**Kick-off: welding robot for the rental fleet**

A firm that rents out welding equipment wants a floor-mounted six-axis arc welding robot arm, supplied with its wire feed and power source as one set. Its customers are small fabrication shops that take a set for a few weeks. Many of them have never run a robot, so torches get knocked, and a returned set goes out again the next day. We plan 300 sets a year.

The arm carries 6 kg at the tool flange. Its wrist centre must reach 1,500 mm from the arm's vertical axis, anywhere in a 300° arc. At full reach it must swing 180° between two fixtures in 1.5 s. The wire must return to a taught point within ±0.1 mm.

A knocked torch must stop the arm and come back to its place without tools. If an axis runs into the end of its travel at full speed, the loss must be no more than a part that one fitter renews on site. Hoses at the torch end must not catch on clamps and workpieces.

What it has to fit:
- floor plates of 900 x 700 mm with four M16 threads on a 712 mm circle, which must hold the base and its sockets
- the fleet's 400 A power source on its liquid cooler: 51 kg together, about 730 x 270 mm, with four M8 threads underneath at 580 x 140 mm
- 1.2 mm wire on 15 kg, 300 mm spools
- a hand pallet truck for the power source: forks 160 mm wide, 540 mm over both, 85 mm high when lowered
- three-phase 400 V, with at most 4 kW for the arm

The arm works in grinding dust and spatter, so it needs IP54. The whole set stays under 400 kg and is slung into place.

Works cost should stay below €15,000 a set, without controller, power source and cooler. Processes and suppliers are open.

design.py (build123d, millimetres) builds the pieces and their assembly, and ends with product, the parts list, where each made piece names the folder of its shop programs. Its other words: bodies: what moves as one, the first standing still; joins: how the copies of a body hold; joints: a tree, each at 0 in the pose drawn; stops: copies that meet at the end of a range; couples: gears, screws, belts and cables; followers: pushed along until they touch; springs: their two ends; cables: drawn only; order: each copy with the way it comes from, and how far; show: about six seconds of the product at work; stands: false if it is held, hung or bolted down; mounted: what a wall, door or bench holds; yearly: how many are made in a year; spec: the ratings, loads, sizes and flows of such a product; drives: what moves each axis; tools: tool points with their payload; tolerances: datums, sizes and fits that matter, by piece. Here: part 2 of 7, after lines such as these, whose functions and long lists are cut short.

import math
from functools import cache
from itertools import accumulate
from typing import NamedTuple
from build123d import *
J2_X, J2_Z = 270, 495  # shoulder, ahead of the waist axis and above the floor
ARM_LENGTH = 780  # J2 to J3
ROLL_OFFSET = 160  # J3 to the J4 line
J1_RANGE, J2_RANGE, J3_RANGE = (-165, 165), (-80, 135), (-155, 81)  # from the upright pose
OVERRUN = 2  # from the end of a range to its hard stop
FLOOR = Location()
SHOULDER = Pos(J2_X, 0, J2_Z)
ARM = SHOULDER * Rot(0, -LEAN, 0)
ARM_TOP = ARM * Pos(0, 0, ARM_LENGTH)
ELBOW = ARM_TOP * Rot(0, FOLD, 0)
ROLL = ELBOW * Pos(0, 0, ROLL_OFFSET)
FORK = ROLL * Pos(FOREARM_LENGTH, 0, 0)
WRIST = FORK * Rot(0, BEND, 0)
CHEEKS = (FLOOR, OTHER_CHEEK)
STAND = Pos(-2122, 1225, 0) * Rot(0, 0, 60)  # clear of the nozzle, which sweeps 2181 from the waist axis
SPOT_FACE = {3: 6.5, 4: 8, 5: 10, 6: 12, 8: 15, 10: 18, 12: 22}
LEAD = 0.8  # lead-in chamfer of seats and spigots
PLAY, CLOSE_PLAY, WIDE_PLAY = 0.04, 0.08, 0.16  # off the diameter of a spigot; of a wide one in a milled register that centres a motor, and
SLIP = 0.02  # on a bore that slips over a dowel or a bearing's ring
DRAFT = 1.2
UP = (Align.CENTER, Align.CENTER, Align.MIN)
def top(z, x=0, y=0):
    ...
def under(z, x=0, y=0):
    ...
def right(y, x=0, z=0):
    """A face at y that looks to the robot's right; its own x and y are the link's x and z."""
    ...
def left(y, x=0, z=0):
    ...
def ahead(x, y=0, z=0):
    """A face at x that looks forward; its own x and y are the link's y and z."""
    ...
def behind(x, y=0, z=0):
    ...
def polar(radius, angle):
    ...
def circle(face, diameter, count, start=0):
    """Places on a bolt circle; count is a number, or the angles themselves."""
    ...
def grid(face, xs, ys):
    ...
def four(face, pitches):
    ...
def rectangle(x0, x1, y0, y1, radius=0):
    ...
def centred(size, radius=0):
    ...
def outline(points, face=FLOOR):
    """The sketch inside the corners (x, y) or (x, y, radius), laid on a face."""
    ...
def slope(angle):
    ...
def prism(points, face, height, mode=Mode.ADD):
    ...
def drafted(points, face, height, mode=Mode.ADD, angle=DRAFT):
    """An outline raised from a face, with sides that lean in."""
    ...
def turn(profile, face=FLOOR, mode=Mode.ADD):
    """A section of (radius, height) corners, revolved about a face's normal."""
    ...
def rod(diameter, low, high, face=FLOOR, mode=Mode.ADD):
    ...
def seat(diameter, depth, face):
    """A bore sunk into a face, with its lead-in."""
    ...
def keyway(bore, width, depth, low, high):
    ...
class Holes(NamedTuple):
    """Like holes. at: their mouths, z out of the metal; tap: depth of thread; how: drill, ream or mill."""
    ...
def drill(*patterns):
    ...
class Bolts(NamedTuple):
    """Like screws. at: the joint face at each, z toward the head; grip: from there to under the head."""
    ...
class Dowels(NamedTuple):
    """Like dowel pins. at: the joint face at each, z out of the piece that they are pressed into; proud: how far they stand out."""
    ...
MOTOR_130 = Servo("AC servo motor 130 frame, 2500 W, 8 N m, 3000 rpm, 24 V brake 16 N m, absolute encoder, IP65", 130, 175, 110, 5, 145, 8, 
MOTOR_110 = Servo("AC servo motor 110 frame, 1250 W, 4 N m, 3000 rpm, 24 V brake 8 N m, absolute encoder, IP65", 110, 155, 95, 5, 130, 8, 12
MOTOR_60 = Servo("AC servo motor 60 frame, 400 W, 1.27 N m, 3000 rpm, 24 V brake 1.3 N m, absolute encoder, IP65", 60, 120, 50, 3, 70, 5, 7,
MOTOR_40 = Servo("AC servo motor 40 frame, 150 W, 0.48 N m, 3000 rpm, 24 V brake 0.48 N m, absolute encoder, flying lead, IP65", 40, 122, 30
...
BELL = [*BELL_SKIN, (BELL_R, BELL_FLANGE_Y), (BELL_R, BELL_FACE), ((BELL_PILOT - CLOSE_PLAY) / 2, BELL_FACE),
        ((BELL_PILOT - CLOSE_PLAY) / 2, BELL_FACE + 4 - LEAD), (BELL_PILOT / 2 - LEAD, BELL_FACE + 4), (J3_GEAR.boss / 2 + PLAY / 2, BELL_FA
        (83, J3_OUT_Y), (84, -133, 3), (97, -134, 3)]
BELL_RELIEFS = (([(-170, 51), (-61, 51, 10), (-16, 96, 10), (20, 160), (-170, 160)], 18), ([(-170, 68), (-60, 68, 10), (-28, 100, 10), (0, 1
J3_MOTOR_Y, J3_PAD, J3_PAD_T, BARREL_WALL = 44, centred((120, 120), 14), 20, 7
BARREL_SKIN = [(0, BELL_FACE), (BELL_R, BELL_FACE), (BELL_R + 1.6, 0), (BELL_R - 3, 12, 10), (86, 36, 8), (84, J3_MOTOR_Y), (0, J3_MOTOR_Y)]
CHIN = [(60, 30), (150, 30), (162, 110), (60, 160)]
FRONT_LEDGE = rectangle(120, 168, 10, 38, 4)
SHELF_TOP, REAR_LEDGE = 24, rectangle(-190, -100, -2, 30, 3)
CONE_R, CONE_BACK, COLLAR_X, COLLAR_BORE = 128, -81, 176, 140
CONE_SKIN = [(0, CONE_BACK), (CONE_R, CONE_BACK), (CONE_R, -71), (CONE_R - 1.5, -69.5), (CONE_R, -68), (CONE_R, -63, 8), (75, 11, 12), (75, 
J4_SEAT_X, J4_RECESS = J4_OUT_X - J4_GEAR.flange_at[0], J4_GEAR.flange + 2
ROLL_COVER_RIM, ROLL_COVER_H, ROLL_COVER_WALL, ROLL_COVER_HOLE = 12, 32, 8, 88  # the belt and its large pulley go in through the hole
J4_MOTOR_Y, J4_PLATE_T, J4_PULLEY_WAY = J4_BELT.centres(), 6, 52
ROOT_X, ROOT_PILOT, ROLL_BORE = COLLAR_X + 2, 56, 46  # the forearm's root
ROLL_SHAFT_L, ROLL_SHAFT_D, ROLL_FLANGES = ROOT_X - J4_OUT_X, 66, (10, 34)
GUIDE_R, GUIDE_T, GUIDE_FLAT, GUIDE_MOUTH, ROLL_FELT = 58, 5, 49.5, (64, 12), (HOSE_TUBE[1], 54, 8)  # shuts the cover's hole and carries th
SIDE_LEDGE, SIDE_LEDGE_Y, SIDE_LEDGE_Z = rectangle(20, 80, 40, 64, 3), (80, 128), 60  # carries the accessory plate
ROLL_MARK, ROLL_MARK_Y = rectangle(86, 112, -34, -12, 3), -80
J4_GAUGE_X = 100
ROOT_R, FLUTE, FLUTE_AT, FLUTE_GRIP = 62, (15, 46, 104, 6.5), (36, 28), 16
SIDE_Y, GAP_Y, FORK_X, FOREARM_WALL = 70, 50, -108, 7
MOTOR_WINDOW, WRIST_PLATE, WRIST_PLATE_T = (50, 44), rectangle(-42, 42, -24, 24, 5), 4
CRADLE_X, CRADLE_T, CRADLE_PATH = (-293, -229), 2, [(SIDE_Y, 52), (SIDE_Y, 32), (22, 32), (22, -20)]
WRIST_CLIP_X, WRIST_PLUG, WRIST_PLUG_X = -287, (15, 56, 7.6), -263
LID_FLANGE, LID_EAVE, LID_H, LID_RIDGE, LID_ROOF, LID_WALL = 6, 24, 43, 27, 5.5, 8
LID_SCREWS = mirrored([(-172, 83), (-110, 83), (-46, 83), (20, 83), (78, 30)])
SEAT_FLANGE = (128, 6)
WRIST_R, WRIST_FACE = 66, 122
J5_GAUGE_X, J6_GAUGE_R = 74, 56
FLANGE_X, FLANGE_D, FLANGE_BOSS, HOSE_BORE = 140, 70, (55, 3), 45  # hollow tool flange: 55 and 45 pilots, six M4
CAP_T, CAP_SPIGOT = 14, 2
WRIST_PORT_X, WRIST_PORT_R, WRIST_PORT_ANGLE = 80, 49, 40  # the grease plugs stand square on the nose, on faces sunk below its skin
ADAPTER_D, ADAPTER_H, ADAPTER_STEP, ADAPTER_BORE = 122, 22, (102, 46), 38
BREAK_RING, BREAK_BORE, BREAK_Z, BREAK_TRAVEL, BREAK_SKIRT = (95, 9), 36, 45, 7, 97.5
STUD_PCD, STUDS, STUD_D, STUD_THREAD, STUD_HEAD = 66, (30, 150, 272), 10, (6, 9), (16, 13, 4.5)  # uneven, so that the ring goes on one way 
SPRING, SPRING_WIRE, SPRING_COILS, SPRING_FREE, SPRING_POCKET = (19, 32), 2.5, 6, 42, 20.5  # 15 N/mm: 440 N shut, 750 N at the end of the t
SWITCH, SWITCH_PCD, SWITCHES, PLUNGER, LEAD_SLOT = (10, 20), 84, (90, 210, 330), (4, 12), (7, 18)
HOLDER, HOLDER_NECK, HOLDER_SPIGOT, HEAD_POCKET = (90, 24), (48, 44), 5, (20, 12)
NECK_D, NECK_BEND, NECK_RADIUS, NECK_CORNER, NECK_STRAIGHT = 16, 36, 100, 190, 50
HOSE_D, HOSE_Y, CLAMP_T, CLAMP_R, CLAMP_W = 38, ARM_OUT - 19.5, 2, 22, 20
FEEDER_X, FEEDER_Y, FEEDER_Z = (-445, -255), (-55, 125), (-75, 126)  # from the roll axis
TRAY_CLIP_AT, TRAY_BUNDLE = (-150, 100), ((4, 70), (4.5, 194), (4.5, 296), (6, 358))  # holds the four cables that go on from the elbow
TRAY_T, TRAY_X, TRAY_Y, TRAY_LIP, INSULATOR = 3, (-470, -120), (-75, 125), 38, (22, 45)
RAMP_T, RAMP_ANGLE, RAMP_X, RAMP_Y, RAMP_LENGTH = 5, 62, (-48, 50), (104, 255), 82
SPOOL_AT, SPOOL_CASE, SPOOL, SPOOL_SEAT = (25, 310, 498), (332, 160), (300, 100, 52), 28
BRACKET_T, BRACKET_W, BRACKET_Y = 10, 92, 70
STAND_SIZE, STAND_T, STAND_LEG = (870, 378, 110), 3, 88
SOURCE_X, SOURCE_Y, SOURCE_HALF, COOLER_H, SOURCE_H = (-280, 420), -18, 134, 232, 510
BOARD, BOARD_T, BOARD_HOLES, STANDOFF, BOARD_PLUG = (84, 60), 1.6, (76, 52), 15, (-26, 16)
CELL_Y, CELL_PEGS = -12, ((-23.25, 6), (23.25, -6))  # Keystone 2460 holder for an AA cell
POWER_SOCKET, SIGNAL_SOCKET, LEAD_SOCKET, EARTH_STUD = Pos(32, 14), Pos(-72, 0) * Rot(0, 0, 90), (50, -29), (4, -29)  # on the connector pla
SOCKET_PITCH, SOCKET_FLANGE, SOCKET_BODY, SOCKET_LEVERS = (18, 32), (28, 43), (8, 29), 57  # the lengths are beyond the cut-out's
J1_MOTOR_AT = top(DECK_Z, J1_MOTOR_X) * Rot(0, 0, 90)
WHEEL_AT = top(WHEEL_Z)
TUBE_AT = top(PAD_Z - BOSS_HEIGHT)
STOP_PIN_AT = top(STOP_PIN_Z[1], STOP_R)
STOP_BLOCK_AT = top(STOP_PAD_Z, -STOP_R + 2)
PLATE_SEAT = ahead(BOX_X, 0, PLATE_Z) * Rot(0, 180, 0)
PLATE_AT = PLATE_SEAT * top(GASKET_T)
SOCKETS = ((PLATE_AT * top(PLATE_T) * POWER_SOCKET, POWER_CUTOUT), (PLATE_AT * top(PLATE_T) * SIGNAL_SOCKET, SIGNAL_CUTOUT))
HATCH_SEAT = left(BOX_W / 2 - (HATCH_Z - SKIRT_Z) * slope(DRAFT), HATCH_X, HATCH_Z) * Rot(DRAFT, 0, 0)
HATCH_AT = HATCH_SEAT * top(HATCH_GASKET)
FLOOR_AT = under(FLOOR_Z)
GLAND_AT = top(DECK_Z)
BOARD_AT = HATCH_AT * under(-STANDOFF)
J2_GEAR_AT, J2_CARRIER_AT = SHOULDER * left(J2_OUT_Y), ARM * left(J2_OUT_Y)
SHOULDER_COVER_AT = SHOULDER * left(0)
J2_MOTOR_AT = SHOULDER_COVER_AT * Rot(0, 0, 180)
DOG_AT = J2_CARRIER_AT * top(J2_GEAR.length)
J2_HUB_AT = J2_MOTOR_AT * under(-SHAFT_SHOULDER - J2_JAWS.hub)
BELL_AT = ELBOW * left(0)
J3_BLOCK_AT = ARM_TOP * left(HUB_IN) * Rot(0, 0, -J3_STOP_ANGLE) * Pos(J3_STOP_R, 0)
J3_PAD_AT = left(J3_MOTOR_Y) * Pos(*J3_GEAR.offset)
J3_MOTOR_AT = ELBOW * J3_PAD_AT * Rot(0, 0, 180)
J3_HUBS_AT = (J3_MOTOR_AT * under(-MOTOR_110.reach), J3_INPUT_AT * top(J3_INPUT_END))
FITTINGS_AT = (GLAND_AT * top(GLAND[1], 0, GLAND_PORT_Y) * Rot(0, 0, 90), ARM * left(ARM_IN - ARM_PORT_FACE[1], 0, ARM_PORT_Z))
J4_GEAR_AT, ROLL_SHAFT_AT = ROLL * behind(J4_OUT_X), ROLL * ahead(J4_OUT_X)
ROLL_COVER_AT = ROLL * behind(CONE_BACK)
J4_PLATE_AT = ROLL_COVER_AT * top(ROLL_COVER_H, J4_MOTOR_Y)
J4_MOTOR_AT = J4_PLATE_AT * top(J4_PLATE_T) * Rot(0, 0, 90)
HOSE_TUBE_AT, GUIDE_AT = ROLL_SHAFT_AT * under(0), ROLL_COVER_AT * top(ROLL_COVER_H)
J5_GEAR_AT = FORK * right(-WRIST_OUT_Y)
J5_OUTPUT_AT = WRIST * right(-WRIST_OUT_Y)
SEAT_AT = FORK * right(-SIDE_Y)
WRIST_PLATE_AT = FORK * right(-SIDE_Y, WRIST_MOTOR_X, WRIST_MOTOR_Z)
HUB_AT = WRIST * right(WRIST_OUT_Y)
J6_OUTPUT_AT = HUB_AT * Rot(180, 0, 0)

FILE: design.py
CAP_AT, TOOL = WRIST * ahead(WRIST_FACE), WRIST * ahead(FLANGE_X)
BREAK_AT = TOOL * top(BREAK_Z)
HOLDER_AT = BREAK_AT * top(BREAK_RING[1])
SLEEVE_AT = HOLDER_AT * top(HOLDER_NECK[1])
NECK_START = BREAK_Z + BREAK_RING[1] + HOLDER_NECK[1]
NECK_LEAD = NECK_CORNER - NECK_RADIUS * slope(NECK_BEND / 2) - NECK_START
TIP_AT = TOOL * top(NECK_CORNER) * Rot(NECK_BEND, 0, 0) * top(NECK_RADIUS * slope(NECK_BEND / 2) + NECK_STRAIGHT)
TRAY_AT = ELBOW * top(SHELF_TOP)
FEEDER_AT = ROLL
FEEDER_FOOT = SHELF_TOP + TRAY_T + INSULATOR[1] - ROLL_OFFSET
RAMP_AT = ROLL * top(SIDE_LEDGE_Z)
BRACKET_AT = top(DECK_Z)
SPOOL_CASE_AT = left(SPOOL_AT[1], SPOOL_AT[0], SPOOL_AT[2]) * Rot(0, 0, 180)
CLAMPS_AT = [ARM * right(ARM_OUT + ARM_SEATS, 0, z) for z in CLAMP_Z]
SLOT_PLUG_AT = ARM * right(ARM_OUT + ARM_SEATS + SLOT_PLUG_T, 0, ARM_SLOT_Z)
WINDOW_PLUG_AT = ARM * right(ARM_OUT + ARM_SEATS + WINDOW_PLUG_T, 0, ARM_WINDOW_Z)
HARNESS_CLAMP_AT = under(BOX_H - BASE_WALL, -262) * Rot(0, 0, 90)
CRADLE_FLOOR = CRADLE_PATH[-1][0] + CRADLE_T
WRIST_CLIP_AT, WRIST_PLUG_AT = FORK * left(CRADLE_FLOOR, WRIST_CLIP_X) * Rot(0, 0, 90), FORK * left(CRADLE_FLOOR, WRIST_PLUG_X)
BUNDLE_CLIP_AT = TRAY_AT * top(TRAY_T, *TRAY_CLIP_AT) * Rot(0, 0, -90)
STUDS_AT = circle(BREAK_AT * top(-SPRING[1]), STUD_PCD, STUDS)
SWITCHES_AT = [BREAK_AT * Rot(0, 0, a) * top(-BREAK_TRAVEL - 1 - SWITCH[1], SWITCH_PCD / 2) for a in SWITCHES]
STOP_SET_AT = left(STOP_GROOVE[0] / 2 + STOP_SET_SCREW[1], STOP_R, STOP_PIN_Z[1] + STOP_SOCKET / 2)
COOLER_AT = STAND * Pos(0, SOURCE_Y, STAND_SIZE[2])
SOURCE_AT = COOLER_AT * top(COOLER_H)
PLUGS_AT = [top(DECK_Z, -24, y) for y in (-48, 48)]
PINION_PLUG_AT = right(*PLUG_BOSS_AT) * top(-PLUG_BOSS_SUNK)
DRAINS_AT = [Rot(0, 0, a) * ahead(J1_GEAR.body / 2 - 1, 0, DRAIN_Z) for a in DRAIN_ANGLES]
J2_PLUGS_AT = circle(J2_GEAR_AT * under(J2_GEAR.flange_at[0]), 260, 2, 90)  # the reducer's inlet and outlet
J3_PLUGS_AT = circle(ARM_TOP * right(HUB_OUT + 2), 175, (101.25, 191.25))  # ways through the hub to the reducer's ports
J6_PLUGS_AT = [WRIST * Rot(side * WRIST_PORT_ANGLE, 0, 0) * left(WRIST_PORT_R, WRIST_PORT_X) for side in (-1, 1)]  # outlet and inlet of the bevel gears' room
J2_GAUGE_AT, J4_GAUGE_AT = SHOULDER_COVER_AT * Pos(J2_GAUGE_R, 0), ROLL * left(74, J4_GAUGE_X)  # the gauge screws in where the plugs sit


def motor_bolts(motor, at, length, grip=0):
    return Bolts(circle(at, motor.pcd, 4, 45), motor.screw, length, grip or motor.flange)


def hub_bolts(jaws, d, length, *hubs):
    """The screw across the slit of each clamp hub."""
    return Bolts([hubs[0] * left(-HUB_SLIT / 2, -(jaws.d + jaws.bore) / 4, -jaws.hub / 2)], d, length, d + HUB_SLIT, tuple(hub * hubs[0].inverse() for hub in hubs))


def clip_bolts(clip, at, sheet, length, sides=(FLOOR,)):
    """A P-clip's screw, with its nut under the sheet."""
    return Bolts([at * top(-sheet, clip.screw)], CLIP_SCREW, length, sheet + 2 * CLIP_T + CLIP_GAP, sides)


def floor_plan(by):
    """The outline of the base's room at the floor, moved inward."""
    with BuildSketch() as plan:
        Circle(BASE_R - BASE_WALL - by)
        add(outline(rectangle(BOX_X + BOX_END + by, 0, by - BOX_ROOM, BOX_ROOM - by, 8)))
    return plan.sketch


def both_ends(length):
    """Two faces across y that look away from each other."""
    return [right(-length / 2), left(length / 2)]


# In the frames of the shoulder cover and the bell, a joint's forward turn is counter-clockwise.
# The faces that meet at the hard stops: the metal or the buffer lies toward side * y.
J2_ENDS = [(Rot(0, 0, end + side * (OVERRUN + DOG_HALF)), side) for end, side in zip(J2_RANGE, (-1, 1))]
J3_ENDS = [(Rot(0, 0, side * OVERRUN - end - J3_STOP_ANGLE) * Pos(0, side * (J3_BLOCK[1] / 2 + BUFFER[2])), side) for end, side in zip(J3_RANGE, (1, -1))]
J1_PADS = [STOP_BLOCK_AT * top(BUFFER_Z) * at for at in both_ends(STOP_BLOCK[1] - 2 * BUFFER_SEAT)]
J2_PADS = [SHOULDER_COVER_AT * at * under(-COVER_BACK, J2_BUFFER_R, side * J2_BUFFER[1] / 2) for at, side in J2_ENDS]
J3_PADS = [J3_BLOCK_AT * top(J3_BLOCK[2] / 2) * at * Rot(0, 0, 90) for at in both_ends(J3_BLOCK[1])]
FLOOR_SCREWS = [*circle(FLOOR_AT, 2 * (BASE_R - BASE_WALL - FLOOR_SCREW_IN), range(-147, 148, 42)), *grid(FLOOR_AT, (BOX_X + BOX_END + FLOOR_SCREW_IN, -290), (FLOOR_SCREW_IN - BOX_ROOM, BOX_ROOM - FLOOR_SCREW_IN))]

BOLTS = {  # all are set with medium thread lock
    "Base screw": Bolts(circle(under(PAD_Z), 150, 8, 22.5), 12, 40, PAD_Z - PAD_UNDER),
    "Guide tube screw": Bolts(circle(TUBE_AT * under(0), 68, 3), 5, 16, TUBE_FLANGE[1]),
    "Waist ring screw": Bolts(circle(top(SHELF_Z[0]), 240, 12, 15), 10, 30, SHELF_Z[1] - SHELF_Z[0]),
    "Centre gear screw": Bolts(circle(WHEEL_AT, 80, 6), 6, 30, WHEEL_FACE - WHEEL_RECESS),
    "Pinion screw": Bolts([J1_MOTOR_AT * under(-MOTOR_130.reach)], 6, 20, 0.5 + END_WASHER[2]),
    "Turret screw": Bolts(circle(top(RING_TOP), 330, [*range(30, 151, 15), *range(210, 301, 15)]), 8, 30, FLANGE_TOP - RING_TOP - 1),
    "Waist motor screw": motor_bolts(MOTOR_130, J1_MOTOR_AT, 25),
    "Stop block screw": Bolts(grid(STOP_BLOCK_AT, (-13, 13), (0,)), 12, 65, STOP_BLOCK[2]),
    "Connector plate screw": Bolts(grid(PLATE_SEAT, (-102, -34, 34, 102), (-49, 49)), 5, 12, GASKET_T + PLATE_T),
    "Socket screw": Bolts([at for face, cutout in SOCKETS for at in four(face, (cutout[0] + SOCKET_PITCH[0], SOCKET_PITCH[1]))], 4, 8, 4),
    "Hatch screw": Bolts(four(HATCH_SEAT, (HATCH[0] - 12, HATCH[1] - 12)), 4, 12, HATCH_GASKET + HATCH_T),
    "Floor cover screw": Bolts(FLOOR_SCREWS, 5, 10, FLOOR_T),
    "Gland screw": Bolts(circle(GLAND_AT, GLAND_EARS, 2, 90), 6, 16, GLAND_FLANGE[1]),
    "Earth screw": Bolts([PLATE_AT * top(0, *EARTH_STUD)], 5, 12, PLATE_T),
    "Harness clamp screw": Bolts(grid(HARNESS_CLAMP_AT, (-CLAMP_PITCH / 2, CLAMP_PITCH / 2), (0,)), 6, 8, CLAMP_T),
    "Standoff screw": Bolts(four(BOARD_AT * under(-STANDOFF), BOARD_HOLES), 3, 8, HATCH_T),
    "Board screw": Bolts(four(BOARD_AT, BOARD_HOLES), 3, 8, BOARD_T),
    "Shoulder gear screw": Bolts(circle(SHOULDER * right(J2_SEAT_Y), 260, 16, 11.25), 10, 35, J2_GEAR.flange_at[1] - J2_GEAR.flange_at[0]),
    "Shoulder stop screw": Bolts(circle(DOG_AT, 172, (-15, 15)), 12, 35, DOG_H - 13),
    "Shoulder cover screw": Bolts(circle(SHOULDER * left(SEAM_Y), 288, 8, 22.5), 8, 60, -SEAM_Y),
    "Shoulder motor screw": motor_bolts(MOTOR_130, J2_MOTOR_AT, 25),
    "Shoulder coupling screw": hub_bolts(J2_JAWS, 6, 20, J2_HUB_AT),
    "Arm root screw": Bolts(circle(ARM * right(J2_OUT_Y), 194, [80, 100, *range(180, 361, 20)]), 10, 35, J2_OUT_Y - ARM_FLANGE_Y),
    "Arm hub screw": Bolts(circle(ARM_TOP * right(HUB_IN), 175, [22.5 * k for k in range(-1, 10)]), 8, 65, HUB_IN - HUB_OUT - 2),
    "Arm blanking screw": Bolts(grid(ARM * right(ARM_OUT + ARM_SEATS), (-ARM_BOSS_X, ARM_BOSS_X), ARM_BOSSES), 8, 12, 0, standard="ISO7380"),
    "Hose clamp screw": Bolts([at * Pos(x, 0) for at in CLAMPS_AT for x in (-CLAMP_PITCH / 2, CLAMP_PITCH / 2)], 6, 12, CLAMP_T),
    "Elbow gear screw": Bolts(circle(ELBOW * left(J3_OUT_Y), 114, 12, 15), 8, 40, BELL_FACE + 4 - J3_OUT_Y),
    "Elbow stop screw": Bolts(grid(J3_BLOCK_AT * under(0), (0,), (-17, 17)), 10, 40, EAR_T - 5),
    "Bell screw": Bolts(circle(ELBOW * right(BELL_FACE), 268, (185, 195, 205, 225, 235, 245, 274, 284, 293, 302, 312, 345, 355, 5, 25, 35, 45, 55, 65)), 8, 30, BELL_FACE - BELL_FLANGE_Y - 1),
    "Elbow motor screw": motor_bolts(MOTOR_110, J3_MOTOR_AT, 25),
    "Elbow coupling screw": hub_bolts(J3_JAWS, 5, 16, *J3_HUBS_AT),
    "Roll gear screw": Bolts(circle(ROLL * behind(J4_SEAT_X), 158, 12, 15), 6, 25, J4_GEAR.flange_at[1] - J4_GEAR.flange_at[0]),
    "Roll shaft screw": Bolts(circle(ROLL_SHAFT_AT, 88, [0, 60, 90, 120, 180, 240, 270, 300]), 6, 20, ROLL_FLANGES[0]),
    "Roll pulley screw": Bolts(circle(J4_GEAR_AT * top(J4_GEAR.end), 55, 6), 4, 20, PULLEY_FACE + 2 * PULLEY_RIM),
    "Roll cover screw": Bolts(circle(ROLL_COVER_AT, 240, 8, 22.5), 5, 20, ROLL_COVER_RIM),
    "Roll motor screw": motor_bolts(MOTOR_60, J4_MOTOR_AT, 12),
    "Roll plate screw": Bolts(grid(J4_PLATE_AT, (-22, 4), (-44, 44)), 5, 12, J4_PLATE_T),
    "Hose guide screw": Bolts(circle(GUIDE_AT, 104, 3, 60), 4, 12, GUIDE_T),
    "Forearm screw": Bolts(grid(ROLL * ahead(ROOT_X), (-FLUTE_AT[0], FLUTE_AT[0]), (-FLUTE_AT[1], FLUTE_AT[1])), 8, 35, FLUTE_GRIP),
    "Wrist gear screw": Bolts(circle(J5_GEAR_AT * under(WRIST_GEAR.flange_at[1]), 84, 8, 22.5), 3, 16, WRIST_GEAR.flange_at[1] - WRIST_GEAR.flange_at[0], CHEEKS),
    "Gear seat screw": Bolts(circle(SEAT_AT, 116, 6, 15), 5, 16, SEAT_FLANGE[1], CHEEKS),
    "Wrist motor screw": Bolts(circle(WRIST_PLATE_AT, MOTOR_40.pcd, 2, 45), 4, 10, WRIST_PLATE_T, CHEEKS),
    "Wrist plate screw": Bolts([WRIST_PLATE_AT * Pos(*p) for p in ((-34, -14), (-34, 14), (34, 16))], 4, 10, WRIST_PLATE_T, CHEEKS),
    "Cable bracket screw": Bolts(grid(FORK * left(SIDE_Y), (CRADLE_X[0] + 10, CRADLE_X[1] - 10), (-45,)), 4, 10, CRADLE_T, CHEEKS),
    "Wrist clip screw": clip_bolts(WRIST_CLIP, WRIST_CLIP_AT, CRADLE_T, 10, CHEEKS),
    "Wrist body screw": Bolts(circle(J5_OUTPUT_AT * under(0), 34, 6), 5, 20, 12),
    "Gear hub screw": Bolts(circle(HUB_AT, 34, 6), 5, 20, 12),
    "Wrist cap screw": Bolts(circle(CAP_AT, 114, 8, 22.5), 4, 20, CAP_T - 5),
    "Forearm cover screw": Bolts([SEAT_AT * Pos(*p) for p in LID_SCREWS], 5, 16, GASKET_T + LID_FLANGE, CHEEKS),
    "Torch adapter screw": Bolts(circle(TOOL, 62, 6), 4, 20, 12),
    "Torch blanking screw": Bolts(circle(TOOL * top(ADAPTER_H), 2 * J6_GAUGE_R, (30, 150, 210, 270, 330)), 4, 6, 0, standard="ISO7380"),
    "Torch holder screw": Bolts(circle(HOLDER_AT, 72, 6), 5, 25, HOLDER[1] - 6),
    "Feeder tray screw": Bolts(grid(TRAY_AT, (-176, -136), (-48, 14)), 8, 16, TRAY_T),
    "Tray clip screw": clip_bolts(TRAY_CLIP, BUNDLE_CLIP_AT, TRAY_T, 12),
    "Feeder screw": Bolts(grid(FEEDER_AT * under(FEEDER_FOOT), (FEEDER_X[0] + 30, FEEDER_X[1] - 30), (20, -90)), 6, 60, INSULATOR[1] + TRAY_T),
    "Accessory plate screw": Bolts(grid(RAMP_AT, (34, 66), (92, 116)), 5, 16, RAMP_T),
    "Spool bracket screw": Bolts(grid(BRACKET_AT, (-30, 30), (84, 118)), 8, 25, BRACKET_T),
    "Spool case screw": Bolts(grid(SPOOL_CASE_AT * under(0), (SPOOL_AT[0] - 28, SPOOL_AT[0] + 28), (-28, 28)), 8, 25, BRACKET_T),
    "Cooler screw": Bolts(grid(COOLER_AT * under(0), (-220, 360), (-70, 70)), 8, 16, STAND_T),
}
B = BOLTS
COVER_DOWELS_AT, COVER_DOWEL_PCD = SHOULDER * left(SEAM_Y) * Rot(0, 0, 90), 290
DIAMOND_LAND, DIAMOND_WAIST, DIAMOND_UNDER = 2, 7, 0.02  # a diamond pin's head: its two lands, its width between them, and what comes off its diameter
DIAMOND_OVER = 0.025  # r6: its shank is pressed into a reamed hole
DOWELS = {  # they clock each link on the one before it
    "Base dowel": Dowels(circle(top(PAD_Z), 150, 1), 10, 24, 10, diamond=True),
    "Turret dowel": Dowels(circle(top(RING_TOP), 330, 1, 180), 8, 20, 8),
    "Shoulder cover dowel": Dowels(circle(COVER_DOWELS_AT, COVER_DOWEL_PCD, 2), 10, 30, 15, diamond=True),  # the spigot centres the cover; these take the stop's torque
    "Shoulder stop dowel": Dowels(grid(DOG_AT * under(0), (75, 95), (0,)), 12, 30, 13),
    "Arm root dowel": Dowels(circle(ARM * left(J2_OUT_Y) * Rot(0, 0, -60), 194, 1), 10, 24, 10, diamond=True),
    "Elbow stop dowel": Dowels([J3_BLOCK_AT * under(0)], 10, 30, 14),
    "Elbow gear dowel": Dowels(circle(ELBOW * right(J3_OUT_Y), 114, 1, 180), 8, 20, 8),
    "Bell dowel": Dowels(circle(ELBOW * right(BELL_FACE), 268, 1, 215), 8, 20, 8),
    "Forearm dowel": Dowels(circle(ROLL * ahead(ROOT_X), 70, 1, 30), 6, 16, 6),
    "Wrist dowel": Dowels(circle(J5_OUTPUT_AT * under(0), 34, 1, 30), 4, 10, 5),
    "Gear hub dowel": Dowels(circle(J6_OUTPUT_AT * under(0), 34, 1, 30), 4, 10, 5),
    "Torch adapter dowel": Dowels(circle(TOOL * under(0), 62, 1, -90), 4, 12, 5),
    "Torch holder dowel": Dowels(circle(HOLDER_AT, 56, 1, 330), 4, 12, 5),
}
D = DOWELS
COVER_DOWELS = D["Shoulder cover dowel"]


# ================================================================ base and waist
def feet():
    return [Rot(0, 0, angle) for angle in FOOT_ANGLES]


@cache
def gusset(side):
    with BuildPart(mode=Mode.PRIVATE) as rib:
        loft([outline(flipped(plan, side), top(z)) for plan, z in ((GUSSET_FOOT, FOOT_H - 1), (GUSSET_TOP, GUSSET_Z))], ruled=True)
        prism(GUSSET, right(FOOT_W), 2 * FOOT_W, Mode.INTERSECT)
    return rib.part


def scallop(grow=0):
    r = SCALLOP_R + grow
    return [(0, SCALLOP_Z - grow), (r - 2, SCALLOP_Z - grow, 14 + grow), (r + 1, BASE_H + 10), (0, BASE_H + 10)]


@cache
def base_skin():
    with BuildPart() as base:
        turn(BASE_SKIN)
        turn(scallop(), top(0, SCALLOP_X), Mode.SUBTRACT)
        drafted(rectangle(BOX_X - 6, -150, -BOX_W / 2, BOX_W / 2, 6), top(SKIRT_Z), BOX_H - SKIRT_Z)
        prism(rectangle(BOX_X - 10, BOX_X, -BOX_W, BOX_W), FLOOR, BASE_H, Mode.SUBTRACT)
        drafted(centred(STOP_BOSS, 4), STOP_BLOCK_AT * top(-10), 10 + STOP_KEY, angle=3)
        for foot in feet():
            drafted(FOOT, foot * top(SKIRT_Z), FOOT_H - SKIRT_Z, angle=3)
            drafted(FOOT, foot * top(SKIRT_Z), -SKIRT_Z, angle=3)
            add([gusset(side).moved(foot) for side in (1, -1)])
            loft([outline(rectangle(BASE_R - 6, x, -w, w), foot * top(z)) for x, w, z in FOOT_RIB], ruled=True)
    return base.part


@cache
def base_room():
    with BuildPart() as room:
        turn(BASE_ROOM)
        rod(2 * (BASE_R - BASE_WALL), 0, SKIRT_Z)
        prism(rectangle(BOX_X + BOX_END, -150, -BOX_ROOM, BOX_ROOM, 8), FLOOR, BOX_H - BASE_WALL)
        turn(scallop(BASE_WALL), top(0, SCALLOP_X), Mode.SUBTRACT)
        for foot in feet():
            prism(BASE_RIB, foot * right(BASE_WALL / 2), BASE_WALL, Mode.SUBTRACT)
        for at in EYES.at:
            rod(EYE_BOSS[0], EYE_BOSS[1] - BASE_H, 2, at, Mode.SUBTRACT)
        rod(70, PAD_UNDER - 5, BASE_H, STOP_BLOCK_AT * top(-STOP_PAD_Z), Mode.SUBTRACT)
        extrude((floor_plan(-1) - floor_plan(LEDGE_W)).moved(top(LEDGE_Z[0])), amount=LEDGE_Z[1] - LEDGE_Z[0], dir=(0, 0, 1), mode=Mode.SUBTRACT)
        for at in FLOOR_SCREWS:
            rod(FLOOR_BOSS, FLOOR_Z - LEDGE_Z[1], 0, at, Mode.SUBTRACT)
        prism(centred(BOX_WINDOW, 4), ahead(BOX_X, 0, PLATE_Z + 2), BOX_END + 2)
        prism(centred(HATCH_WINDOW, 4), HATCH_SEAT, -2 * BASE_WALL)
    return room.part


ANCHORS = Holes(circle(top(FOOT_H), ANCHOR_PCD, FOOT_ANGLES), ANCHOR_HOLE, FOOT_H, through=True)
BASE_DOWELS = Holes([Rot(0, 0, a) * top(FOOT_H, ANCHOR_PCD / 2, DOWEL_OFFSET) for a in FOOT_ANGLES[::2]], DOWEL, FOOT_H, how="ream", through=True)
EYES = Holes(circle(top(BASE_H - EYE_SEAT), EYE_PCD, FOOT_ANGLES), 12, 26, 22)  # DIN 580
EYE_FACES = Holes(circle(top(BASE_H), EYE_PCD, FOOT_ANGLES), EYE_BOSS[0], EYE_SEAT, how="mill")
STOP_SLOT = centred((STOP_BOSS[0] + 24, STOP_BLOCK[1] + 2 * PLAY))
FLOOR_HOLES, HATCH_HOLES = B["Floor cover screw"].tapped(FLOOR, LEDGE_Z[1] - FLOOR_Z), B["Hatch screw"].tapped(FLOOR, BASE_WALL + 5)


def make_base():
    with BuildPart() as base:
        add(base_skin())
        add(base_room(), mode=Mode.SUBTRACT)
        seat(J1_GEAR.boss + PLAY, PAD_Z - PAD_UNDER, top(PAD_Z))
        prism(STOP_SLOT, STOP_BLOCK_AT, STOP_KEY, Mode.SUBTRACT)
        drill(ANCHORS, BASE_DOWELS, B["Base screw"].cleared(FLOOR), B["Stop block screw"].tapped(FLOOR, STOP_PAD_Z - PAD_UNDER + 5), B["Connector plate screw"].tapped(FLOOR))
        drill(B["Harness clamp screw"].tapped(FLOOR, BASE_WALL), FLOOR_HOLES, HATCH_HOLES, EYE_FACES, EYES, D["Base dowel"].seats(FLOOR))
    return base.part


def make_floor_cover():
    with BuildPart() as cover:
        extrude(floor_plan(2), amount=FLOOR_T, dir=(0, 0, 1))
        drill(B["Floor cover screw"].cleared(FLOOR_AT))
    return cover.part


def make_floor_seal():
    start, width, height = FLOOR_SEAL
    with BuildPart() as strip:
        extrude(floor_plan(start) - floor_plan(start + width), amount=height, dir=(0, 0, 1))
    return strip.part

@cache
def waist_ring_ribs():
    with BuildPart() as rib:
        loft([outline(rectangle(RING_R - 3, x, -w, w), top(z)) for x, w, z in RING_RIB], ruled=True)
    return [rib.part.moved(Rot(0, 0, 360 * (k + 0.5) / RING_RIBS)) for k in range(RING_RIBS)]


DRAIN_HOLES = Holes([Rot(0, 0, a) * ahead(RING_R, 0, DRAIN_Z) for a in DRAIN_ANGLES], DRAIN_WAY, 9, through=True)
RING_GAUGE = Holes([behind(-RING_R, *J1_GAUGE_AT)], GAUGE, 10, how="ream", through=True)


def make_waist_ring():
    with BuildPart() as ring:
        turn(RING_SECTION)
        add(waist_ring_ribs())
        turn(rectangle(NECK_BORE / 2 - RING_GROOVE[2], NECK_BORE / 2, *RING_GROOVE[:2]), mode=Mode.SUBTRACT)
        drill(B["Waist ring screw"].cleared(FLOOR), B["Turret screw"].tapped(FLOOR, RING_TOP - RING_FLANGE_Z), DRAIN_HOLES, RING_GAUGE, D["Turret dowel"].seats(FLOOR))
    return ring.part


GUIDE_TUBE = [(TUBE_BORE / 2 + 2, -TUBE_FLANGE[1]), (TUBE_FLANGE[0] / 2, -TUBE_FLANGE[1]), (TUBE_FLANGE[0] / 2, 0), ((J1_GEAR.bore - PLAY) / 2, 0),
              ((J1_GEAR.bore - PLAY) / 2, TUBE_SPIGOT - 2), (TUBE_D / 2, TUBE_SPIGOT), (TUBE_D / 2, TUBE_TOP - TUBE_AT.position.Z - 3),
              (TUBE_D / 2 - 1, TUBE_TOP - TUBE_AT.position.Z), (TUBE_BORE / 2 + 1, TUBE_TOP - TUBE_AT.position.Z), (TUBE_BORE / 2, TUBE_TOP - TUBE_AT.position.Z - 1), (TUBE_BORE / 2, 2 - TUBE_FLANGE[1])]


def make_guide_tube():
    with BuildPart() as tube:
        turn(GUIDE_TUBE)
        turn(rectangle(J1_GEAR.bore / 2 - CORD_GROOVE, J1_GEAR.bore / 2, *TUBE_GROOVE), mode=Mode.SUBTRACT)
        drill(B["Guide tube screw"].cleared(TUBE_AT))
    return tube.part


def spur_teeth(teeth):
    """Involute teeth of 20 degrees, the first one on the x axis."""
    pitch = MODULE * teeth / 2
    base, root, tip = pitch * math.cos(math.radians(20)), pitch - 1.25 * MODULE, pitch + MODULE
    involute = lambda r: math.tan(a := math.acos(min(base / r, 1))) - a
    half = lambda r: math.degrees((math.pi * MODULE / 2 - BACKLASH) / (2 * pitch) + involute(pitch) - involute(r))
    low, edges = max(base, root), []
    for k in range(teeth):
        at = lambda r, side, tooth=k: polar(r, 360 * tooth / teeth + side * half(r))
        edges += [Edge.make_three_point_arc(*(at(r, side) for r in (low, (low + tip) / 2, tip))) for side in (-1, 1)]
        edges += [Edge.make_line(at(tip, -1), at(tip, 1)), Edge.make_line(at(root, 1), at(root, -1, k + 1))]
        edges += [Edge.make_line(at(root, side), at(low, side)) for side in (-1, 1) if low > root]
    return Face(Wire(edges))


WHEEL_TOP = WHEEL_FACE - WHEEL_RECESS
WHEEL_HUB = (GEAR_BEARING_Z - WHEEL_Z, GEAR_BEARING_Z - WHEEL_Z + GEAR_BEARING[2] - 0.5)
WHEEL_BLANK = [(J1_GEAR.bore / 2, 0), (J1_GEAR.shaft / 2 + PLAY / 2, 0), (J1_GEAR.shaft / 2 + PLAY / 2, -WHEEL_RECESS), (MODULE * (WHEEL_TEETH + 2) / 2, -WHEEL_RECESS), (MODULE * (WHEEL_TEETH + 2) / 2, WHEEL_TOP),
               (32.5, WHEEL_TOP), (32.5, WHEEL_HUB[0]), (GEAR_BEARING[0] / 2 + 0.005, WHEEL_HUB[0]), (GEAR_BEARING[0] / 2 + 0.005, WHEEL_HUB[1] - LEAD), (GEAR_BEARING[0] / 2 - LEAD, WHEEL_HUB[1]), (J1_GEAR.bore / 2, WHEEL_HUB[1])]
PINION_BLANK = [(MOTOR_130.shaft / 2 + 0.01, 0), (PINION_HUB / 2, 0), (PINION_HUB / 2, PINION_LENGTH - PINION_FACE), (MODULE * (PINION_TEETH + 2) / 2, PINION_LENGTH - PINION_FACE), (MODULE * (PINION_TEETH + 2) / 2, PINION_LENGTH), (MOTOR_130.shaft / 2 + 0.01, PINION_LENGTH)]


def make_centre_gear():
    with BuildPart() as gear:
        turn(WHEEL_BLANK)
        extrude(spur_teeth(WHEEL_TEETH).moved(top(-WHEEL_RECESS)), amount=2 * WHEEL_HUB[1], dir=(0, 0, 1), mode=Mode.INTERSECT)
        drill(B["Centre gear screw"].cleared(WHEEL_AT))
    return gear.part


def make_waist_pinion():
    with BuildPart() as pinion:
        turn(PINION_BLANK)
        extrude(spur_teeth(PINION_TEETH), amount=PINION_LENGTH, dir=(0, 0, 1), mode=Mode.INTERSECT)
        keyway(MOTOR_130.shaft, MOTOR_130.key, KEYWAY[MOTOR_130.key], 0, PINION_LENGTH)
    return pinion.part


STOP_PIN_L = STOP_PIN_Z[1] - STOP_PIN_Z[0]
STOP_PIN = [(0, -STOP_PIN_L), (STOP_PIN_D / 2 - 2, -STOP_PIN_L), (STOP_PIN_D / 2, 2 - STOP_PIN_L), (STOP_PIN_D / 2, STOP_SOCKET - 1), (STOP_PIN_D / 2 - 1, STOP_SOCKET), (0, STOP_SOCKET)]
STOP_GROOVE_Z = ((STOP_SOCKET - STOP_GROOVE[1]) / 2, (STOP_SOCKET + STOP_GROOVE[1]) / 2)
BLOCK_GAUGE = Holes([behind(-STOP_BLOCK[0] / 2, J1_GAUGE_AT[0], J1_GAUGE_AT[1] - STOP_PAD_Z)], GAUGE, STOP_BLOCK[0], how="ream", through=True)
PAD_SEAT = centred((BUFFER[0] + 0.4, BUFFER[1] + 0.4), 5.5)


def make_stop_pin():
    with BuildPart() as pin:
        turn(STOP_PIN)
        turn(rectangle(STOP_GROOVE[0] / 2, STOP_PIN_D / 2, *STOP_GROOVE_Z), mode=Mode.SUBTRACT)
    return pin.part


def make_stop_block():
    with BuildPart() as block:
        Box(*STOP_BLOCK, align=UP)
        for at in J1_PADS:
            prism(PAD_SEAT, STOP_BLOCK_AT.inverse() * at, BUFFER_SEAT, Mode.SUBTRACT)
        drill(B["Stop block screw"].cleared(STOP_BLOCK_AT), BLOCK_GAUGE)
    return block.part


PLATE_HOLES = [B["Connector plate screw"].cleared(PLATE_AT), B["Earth screw"].cleared(PLATE_AT), Holes([top(PLATE_T, *LEAD_SOCKET)], 16.2, PLATE_T, through=True)]


def make_connector_plate():
    with BuildPart() as plate:
        prism(centred(PLATE_SIZE, 6), FLOOR, PLATE_T)
        for face, cutout in SOCKETS:
            prism(centred(cutout, 2), PLATE_AT.inverse() * face, -PLATE_T, Mode.SUBTRACT)
        drill(*PLATE_HOLES, B["Socket screw"].tapped(PLATE_AT, PLATE_T))
    return plate.part


def make_plate_gasket():
    with BuildPart() as gasket:
        prism(centred(PLATE_SIZE, 6), FLOOR, GASKET_T)
        prism(centred(BOX_WINDOW, 4), Pos(0, 2), GASKET_T, Mode.SUBTRACT)
        drill(B["Connector plate screw"].cleared(PLATE_SEAT))
    return gasket.part


def make_battery_hatch():
    with BuildPart() as hatch:
        prism(centred(HATCH, 6), FLOOR, HATCH_T)
        drill(B["Hatch screw"].cleared(HATCH_AT), B["Standoff screw"].cleared(HATCH_AT))
    return hatch.part


def make_hatch_gasket():
    with BuildPart() as gasket:
        prism(centred(HATCH, 6), FLOOR, HATCH_GASKET)
        prism(centred(HATCH_WINDOW, 4), FLOOR, HATCH_GASKET, Mode.SUBTRACT)
        drill(B["Hatch screw"].cleared(HATCH_SEAT))
    return gasket.part


def make_battery_board():
    with BuildPart() as board:
        Box(*BOARD, BOARD_T, align=UP)
        drill(B["Board screw"].cleared(BOARD_AT)._replace(d=3.2), Holes([top(BOARD_T, x, CELL_Y + y) for x, y in CELL_PEGS], 2.6, BOARD_T, through=True))
    return board.part


# ================================================================ turret and shoulder
def seam_gap():
    """What is kept clear for the shoulder cover."""
    with BuildPart() as gap:
        rod(2 * SHOULDER_R + 3, SEAM_Y, 1, SHOULDER * left(0))
        for reach, z in ((-170, SEAM_Z), (170, SEAM_FRONT_Z)):
            prism(rectangle(*sorted((J2_X, J2_X + reach)), z, J2_Z + 20), right(1), 1 - SEAM_Y)
    return gap.part


@cache
def turret_skin():
    """With the shoulder cover's place still filled."""
    roof = [(-RING_FLANGE_R, DECK_CAST - RING_FLANGE_R * slope(DRAFT)), (0, DECK_CAST), (RING_FLANGE_R, DECK_CAST - RING_FLANGE_R * slope(DRAFT)), (RING_FLANGE_R, DECK_Z + 1), (-RING_FLANGE_R, DECK_Z + 1)]
    with BuildPart() as turret:
        turn(NECK_SKIN)
        prism(roof, ahead(-RING_FLANGE_R), 2 * RING_FLANGE_R, Mode.SUBTRACT)
        prism(MOTOR_PAD, top(DECK_Z), FLANGE_TOP - 3 - DECK_Z)
        prism(BRACKET_SEAT, top(DECK_Z), MOTOR_PAD_UNDER + 6 - DECK_Z)
        drafted(PLUG_BOSS, right(*PLUG_BOSS_AT), -20, angle=-2)
        drafted(PEDESTAL, right(0), -SHOULDER_FACE)
        turn([(0, 0), (SHOULDER_R, 0), (SHOULDER_R + SHOULDER_FACE * slope(DRAFT), SHOULDER_FACE, 3), (0, SHOULDER_FACE)], SHOULDER * left(0))
        loft([outline(BUTTRESS[0], right(62)), outline(BUTTRESS[1], right(0))], ruled=True)
        for way_out in (LUG_HALF, -LUG_HALF):
            drafted(LUG, right(0), way_out, angle=2)
    return turret.part


@cache
def neck_room():
    with BuildPart() as room:
        turn([(0, RING_TOP), (NECK_BORE / 2, RING_TOP), (NECK_BORE / 2, RING_TOP + RING_SPIGOT + 1), *NECK_ROOM[1:]])
        for pad in (rectangle(-160, J1_MOTOR_X + 66, -66, 66), BRACKET_PAD):
            prism(pad, top(MOTOR_PAD_UNDER + 2), DECK_Z - MOTOR_PAD_UNDER, Mode.SUBTRACT)
        revolve(outline(NECK_FRONT, Rot(0, 0, NECK_FRONT_ARC[0]) * right(0)), Axis.Z, NECK_FRONT_ARC[1] - NECK_FRONT_ARC[0], mode=Mode.SUBTRACT)
    return room.part


@cache
def pedestal_room():
    with BuildPart() as room:
        prism(PEDESTAL_ROOM, right(-TURRET_WALL), -SHOULDER_FACE - 2 * TURRET_WALL)
        rod(2 * (SHOULDER_R + 1.5 + TURRET_WALL), SEAM_Y - SEAM_WALL, 0, SHOULDER * left(0), Mode.SUBTRACT)
        prism(rectangle(0, J2_X, SEAM_Z - TURRET_WALL, J2_Z), right(0), TURRET_WALL - SEAM_Y, Mode.SUBTRACT)
        rod(RECESS_D + 2 * TURRET_WALL, SHOULDER_FACE, 0, SHOULDER * left(0), Mode.SUBTRACT)
        prism(LUG, right(0), LUG_HALF, Mode.SUBTRACT)
        for x, z, d in CORE_HOLES:
            rod(d, -TURRET_WALL - 1, 0, left(0, x, z))
    return room.part


STOP_SET_HOLE = Holes([left(LUG_HALF, STOP_R, STOP_SET_AT.position.Z)], STOP_SET_SCREW[0], LUG_HALF - 12, LUG_HALF - 12, through=True)
PLUG_HOLES = Holes(PLUGS_AT, 8, DECK_Z - GEAR_BEARING_Z + 1, DECK_Z - GEAR_BEARING_Z + 1, through=True)
PINION_PLUG_FACE, PINION_PLUG_HOLE = Holes([right(*PLUG_BOSS_AT)], SPOT_FACE[12], PLUG_BOSS_SUNK, how="mill"), Holes([PINION_PLUG_AT], 8, 17, 17, through=True)
SEAL_WAY = 66


def make_turret():
    with BuildPart() as turret:
        add(turret_skin())
        add([seam_gap(), neck_room(), pedestal_room()], mode=Mode.SUBTRACT)
        seat(NECK_BORE, 2, under(RING_TOP))
        seat(GEAR_BEARING[1] + SLIP, GEAR_BEARING[2] + 1, under(GEAR_BEARING_Z - 1))
        seat(TUBE_SEAL[1], TUBE_SEAL[2], top(DECK_Z))
        rod(SEAL_WAY, GEAR_BEARING_Z, DECK_Z, mode=Mode.SUBTRACT)
        seat(MOTOR_130.pilot + PLAY, MOTOR_130.pilot_height + 1, J1_MOTOR_AT)
        rod(PINION_WAY, MOTOR_PAD_UNDER - DECK_Z, 0, J1_MOTOR_AT, Mode.SUBTRACT)
        rod(RECESS_D, SHOULDER_FACE, J2_SEAT_Y, SHOULDER * left(0), Mode.SUBTRACT)
        seat(J2_GEAR.body + PLAY, SEAM_Y - J2_SEAT_Y, SHOULDER * right(J2_SEAT_Y))
        seat(COVER_REGISTER, COVER_SPIGOT, SHOULDER * left(SEAM_Y))
        seat(STOP_PIN_D + PLAY, STOP_SOCKET, STOP_PIN_AT * under(0))
        drill(B["Turret screw"].cleared(FLOOR), B["Turret screw"].spot(FLOOR, 8), STOP_SET_HOLE, PLUG_HOLES, PINION_PLUG_FACE, PINION_PLUG_HOLE)
        drill(*(B[name].tapped(FLOOR) for name in ("Waist motor screw", "Spool bracket screw", "Gland screw", "Shoulder gear screw", "Shoulder cover screw")))
        drill(D["Turret dowel"].sockets(FLOOR), COVER_DOWELS.seats(FLOOR))
    return turret.part


def flipped(plan, side):
    """An outline on the +y side, or its mirror image."""
    return [(p[0], side * p[1], *p[2:]) for p in plan][::side]


def cover_lugs(mode=Mode.ADD):
    for at, side in J2_ENDS:
        prism(flipped(COVER_LUG, side), at * top(-COVER_BACK), -J2_BUFFER[2], mode)


COVER_GAUGE = Holes([Pos(J2_GAUGE_R, 0)], 8, COVER_BACK, COVER_BACK, through=True)
DOG_GAUGE = Holes([top(DOG_H, J2_GAUGE_R)], GAUGE, 10, how="ream")


def make_shoulder_cover():
    with BuildPart() as cover:
        turn(SHOULDER_COVER)
        cover_lugs()
        drill(B["Shoulder cover screw"].cleared(SHOULDER_COVER_AT), B["Shoulder motor screw"].tapped(SHOULDER_COVER_AT, COVER_BACK), COVER_DOWELS.sockets(SHOULDER_COVER_AT), COVER_GAUGE)
    return cover.part


def dog_plan():
    with BuildSketch() as plan:
        Circle(DOG_R[1])
        Circle(DOG_R[0], mode=Mode.SUBTRACT)
        add(outline([(0, 0), polar(2 * DOG_R[1], -DOG_HALF), polar(2 * DOG_R[1], DOG_HALF)]), mode=Mode.INTERSECT)
        fillet(plan.vertices(), 2)
    return plan.sketch


def make_shoulder_dog():
    bolts = B["Shoulder stop screw"]
    with BuildPart() as dog:
        extrude(dog_plan(), amount=DOG_H, dir=(0, 0, 1))
        drill(bolts.cleared(DOG_AT), bolts.spot(DOG_AT, DOG_H - bolts.grip, 20), D["Shoulder stop dowel"].seats(DOG_AT), DOG_GAUGE)
    return dog.part


# ================================================================ lower arm and elbow
def arm_section(half, wall=0, side=0):
    """Across the arm: crowned faces and round edges. side: only the half toward +x."""
    out, inner, half = ARM_OUT + wall, ARM_IN - wall, half - wall
    edge = [(0, out), (half, out + ARM_CROWN, ARM_ROUND[0] - wall), (half, inner - ARM_CROWN, ARM_ROUND[1] - wall), (0, inner)]
    return edge if side else edge + [(-x, y, r) for x, y, r in edge[-2:0:-1]]


def arm_body(wall=0):
    with BuildPart() as body:
        loft([outline(arm_section(ARM_HALF, wall)), outline(arm_section(NOSE_HALF, wall), top(ARM_LENGTH))], ruled=True)
        revolve(outline(arm_section(ARM_HALF, wall, 1)), Axis.Y, 180)
        revolve(outline(arm_section(NOSE_HALF, wall, 1), top(ARM_LENGTH)), Axis((0, 0, ARM_LENGTH), (0, -1, 0)), 180)
    return body.part


ARM_HUB = [(0, NOSE_STEP[1] - 6), (NOSE_STEP[0] - 2, NOSE_STEP[1], 8), (NOSE_STEP[0], HUB_OUT - 4), (HUB_R, HUB_OUT + 2, 3), (HUB_R, HUB_IN), (0, HUB_IN)]
ARM_FLANGE = [(0, ARM_IN - 22), (ARM_HALF - 3, ARM_IN - 22), (ARM_HALF + 8, ARM_FLANGE_Y - 4, 12), (ARM_FLANGE_R, ARM_FLANGE_Y + 1, 2), (ARM_FLANGE_R, J2_OUT_Y), (0, J2_OUT_Y)]
BELL_WAY = 2 * HUB_R + 16  # the arm's inner face is sunk round the bell's mouth
ARM_PORT = Holes([ARM.inverse() * FITTINGS_AT[1]], FITTING.thread, ARM_PORT_BOSS[1], ARM_PORT_BOSS[1], through=True)


def arm_web():
    """Joins the flange's upper half to the arm's inner face."""
    with BuildPart() as web:
        rod(2 * ARM_FLANGE_R - 2, ARM_IN - ARM_WALL, ARM_FLANGE_Y + 2, left(0))
        prism(rectangle(-ARM_WEB, ARM_WEB, 0, ARM_FLANGE_R), right(ARM_FLANGE_Y + 2), 20, Mode.INTERSECT)
    return web.part


def arm_ear():
    with BuildPart() as ear:
        prism(EAR, right(HUB_IN, 0, ARM_LENGTH), EAR_T)
        prism([(0, HUB_IN - EAR_T), (-BELL_R, HUB_IN - EAR_T + BELL_R * slope(DRAFT)), (-BELL_R, HUB_IN), (0, HUB_IN)], top(ARM_LENGTH - BELL_R), 2 * BELL_R, Mode.INTERSECT)
    return ear.part


def arm_rim():
    """What the core leaves out round the slot."""
    with BuildPart() as rim:
        prism(rectangle(-ARM_HALF, ARM_HALF, ARM_OUT, ARM_IN), top(ARM_RIM_Z[0]), ARM_RIM_Z[-1] - ARM_RIM_Z[0])
        rooms = [(ARM_HALF + (NOSE_HALF - ARM_HALF) * z / ARM_LENGTH - side, ARM_OUT + face, z) for z, (face, side) in zip(ARM_RIM_Z, [(ARM_WALL - 1,) * 2, ARM_RIM, ARM_RIM, (ARM_WALL - 1,) * 2])]
        loft([outline([(-half, out, 10), (half, out, 10), (half, ARM_IN + 1), (-half, ARM_IN + 1)], top(z)) for half, out, z in rooms], ruled=True, mode=Mode.SUBTRACT)
    return rim.part


def arm_openings(y, depth):
    for (*size, radius), z in ((ARM_SLOT, ARM_SLOT_Z), (ARM_WINDOW, ARM_WINDOW_Z)):
        prism(centred(size, radius), right(y, 0, z), depth)


@cache
def arm_skin():
    with BuildPart() as arm:
        add(arm_body())
        turn(ARM_FLANGE, left(0))
        add(arm_web())
        turn(ARM_HUB, left(0, 0, ARM_LENGTH))
        add(arm_ear())
        half = ARM_HALF + (NOSE_HALF - ARM_HALF) * MARK_Z / ARM_LENGTH
        drafted(rectangle(-MARK_PAD / 2, MARK_PAD / 2, -MARK_PAD / 2, MARK_PAD / 2, 3), ahead(half - 2, (ARM_OUT + ARM_IN) / 2 + 8, MARK_Z), 6, angle=10)
    return arm.part


@cache
def arm_room():
    with BuildPart() as room:
        add(arm_body(ARM_WALL))
        rod(2 * HUB_R + 30, HUB_IN - J3_GEAR.flange_at[0] - 1 - ARM_WALL, ARM_IN, left(0, 0, ARM_LENGTH), Mode.SUBTRACT)
        for z in (*CLAMP_Z, *ARM_BOSSES):  # thicker under the tapped holes
            prism(rectangle(-ARM_HALF, ARM_HALF, z - 10, z + 10), right(ARM_OUT + 15), 15, Mode.SUBTRACT)
        add(arm_rim(), mode=Mode.SUBTRACT)
        arm_openings(ARM_OUT + 30, 32)
        rod(ARM_PORT_BOSS[0], -ARM_PORT_BOSS[1], 0, ARM_PORT.at[0], Mode.SUBTRACT)
        rod(J2_GEAR.boss - 8, ARM_IN - 12, J2_OUT_Y, left(0))
    return room.part


J3_PLUG_FACES = Holes([ARM.inverse() * at * top(8) for at in J3_PLUGS_AT], SPOT_FACE[8], 8, how="mill")
J3_PLUG_HOLES = Holes([ARM.inverse() * at for at in J3_PLUGS_AT], 8, HUB_IN - HUB_OUT, 11)
EAR_GAUGE = Holes([left(HUB_IN, 0, ARM_LENGTH) * Pos(*polar(J3_GAUGE_AT[0], -J3_GAUGE_AT[1]))], GAUGE, EAR_T, how="ream", through=True)
BELL_GAUGE = Holes([top(BELL_FACE, *polar(J3_GAUGE_AT[0], -J3_GAUGE_AT[1]))], GAUGE, BELL_FACE - BELL_FLANGE_Y, how="ream", through=True)


def make_lower_arm():
    with BuildPart() as arm:
        add(arm_skin())
        add(arm_room(), mode=Mode.SUBTRACT)
        seat(J2_GEAR.boss + PLAY, BOSS_HEIGHT + 1, left(J2_OUT_Y))
        rod(BELL_WAY, HUB_IN, ARM_IN + 1, left(0, 0, ARM_LENGTH), Mode.SUBTRACT)
        seat(J3_GEAR.body + PLAY, J3_GEAR.flange_at[0] + 1, left(HUB_IN, 0, ARM_LENGTH))
        seat(NOSE_WAY, ARM_WALL, left(HUB_IN - J3_GEAR.flange_at[0] - 1, 0, ARM_LENGTH))
        rod(ARM_PORT_FACE[0], 0, ARM_PORT_FACE[1] + 1, ARM_PORT.at[0], Mode.SUBTRACT)
        for z in CLAMP_Z:
            prism(rectangle(-ARM_HALF, ARM_HALF, z - CLAMP_SEAT[1] / 2, z + CLAMP_SEAT[1] / 2), right(ARM_OUT + ARM_SEATS), 5, Mode.SUBTRACT)
        drill(B["Arm root screw"].cleared(ARM), B["Arm root screw"].spot(ARM, 14), B["Arm hub screw"].cleared(ARM), B["Arm hub screw"].spot(ARM, 8))
        drill(B["Arm blanking screw"].spot(ARM, 4, 16), B["Arm blanking screw"].tapped(ARM, 15 - ARM_SEATS), B["Hose clamp screw"].tapped(ARM, 15 - ARM_SEATS))
        drill(B["Elbow stop screw"].cleared(ARM), B["Elbow stop screw"].spot(ARM, 6), D["Elbow stop dowel"].sockets(ARM), D["Arm root dowel"].seats(ARM), EAR_GAUGE, J3_PLUG_FACES, J3_PLUG_HOLES, ARM_PORT)
    return arm.part


def make_slot_plug():
    return make_pad((*ARM_SLOT[:2], SLOT_PLUG_T), ARM_SLOT[2])


def make_window_plug():
    return make_pad((*ARM_WINDOW[:2], WINDOW_PLUG_T), ARM_WINDOW[2])


def make_elbow_stop_block():
    with BuildPart() as block:
        Box(*J3_BLOCK, align=UP)
        drill(B["Elbow stop screw"].tapped(J3_BLOCK_AT), D["Elbow stop dowel"].seats(J3_BLOCK_AT))
    return block.part


def bell_lugs():
    with BuildPart() as lugs:
        for at, side in J3_ENDS:
            drafted(flipped(BELL_LUG, side), at * top(BELL_FLANGE_Y), BELL_LUG_Y - BELL_FLANGE_Y)
        rod(2 * BELL[0][0] + 4, BELL_LUG_Y, BELL_FLANGE_Y, mode=Mode.SUBTRACT)
    return lugs.part


def make_elbow_bell():
    with BuildPart() as bell:
        turn(BELL)
        for relief, depth in BELL_RELIEFS:
            prism(relief, under(BELL_FACE), depth, Mode.SUBTRACT)
        add(bell_lugs())
        drill(B["Elbow gear screw"].cleared(BELL_AT), B["Bell screw"].cleared(BELL_AT), B["Bell screw"].spot(BELL_AT, 3))
        drill(D["Elbow gear dowel"].seats(BELL_AT), D["Bell dowel"].sockets(BELL_AT), BELL_GAUGE)
    return bell.part


ROLL_LINE = ahead(0, 0, ROLL_OFFSET)
SHELF = [(-220, SHELF_TOP), (CONE_BACK, SHELF_TOP), (CONE_BACK, 200), (-220, 200)]  # the barrel is cut back here for the roll cover


@cache
def elbow_skin():
    with BuildPart() as housing:
        turn(BARREL_SKIN, left(0))
        drafted(J3_PAD, J3_PAD_AT * top(-J3_MOTOR_Y), J3_MOTOR_Y)
        for plan, wide in ((CHIN, (62, -20)), (FRONT_LEDGE, (70, -50)), (REAR_LEDGE, (66, -30))):
            for way_out in wide:
                drafted(plan, right(0), way_out, angle=2)
        prism(SHELF, right(J3_MOTOR_Y), J3_MOTOR_Y - BELL_FACE, Mode.SUBTRACT)
        turn(CONE_SKIN, ROLL_LINE)
        drafted(SIDE_LEDGE, right(0, 0, ROLL_OFFSET), -SIDE_LEDGE_Y[1], angle=1)
        drafted(ROLL_MARK, right(-60, 0, ROLL_OFFSET), -60 - ROLL_MARK_Y, angle=5)
    return housing.part
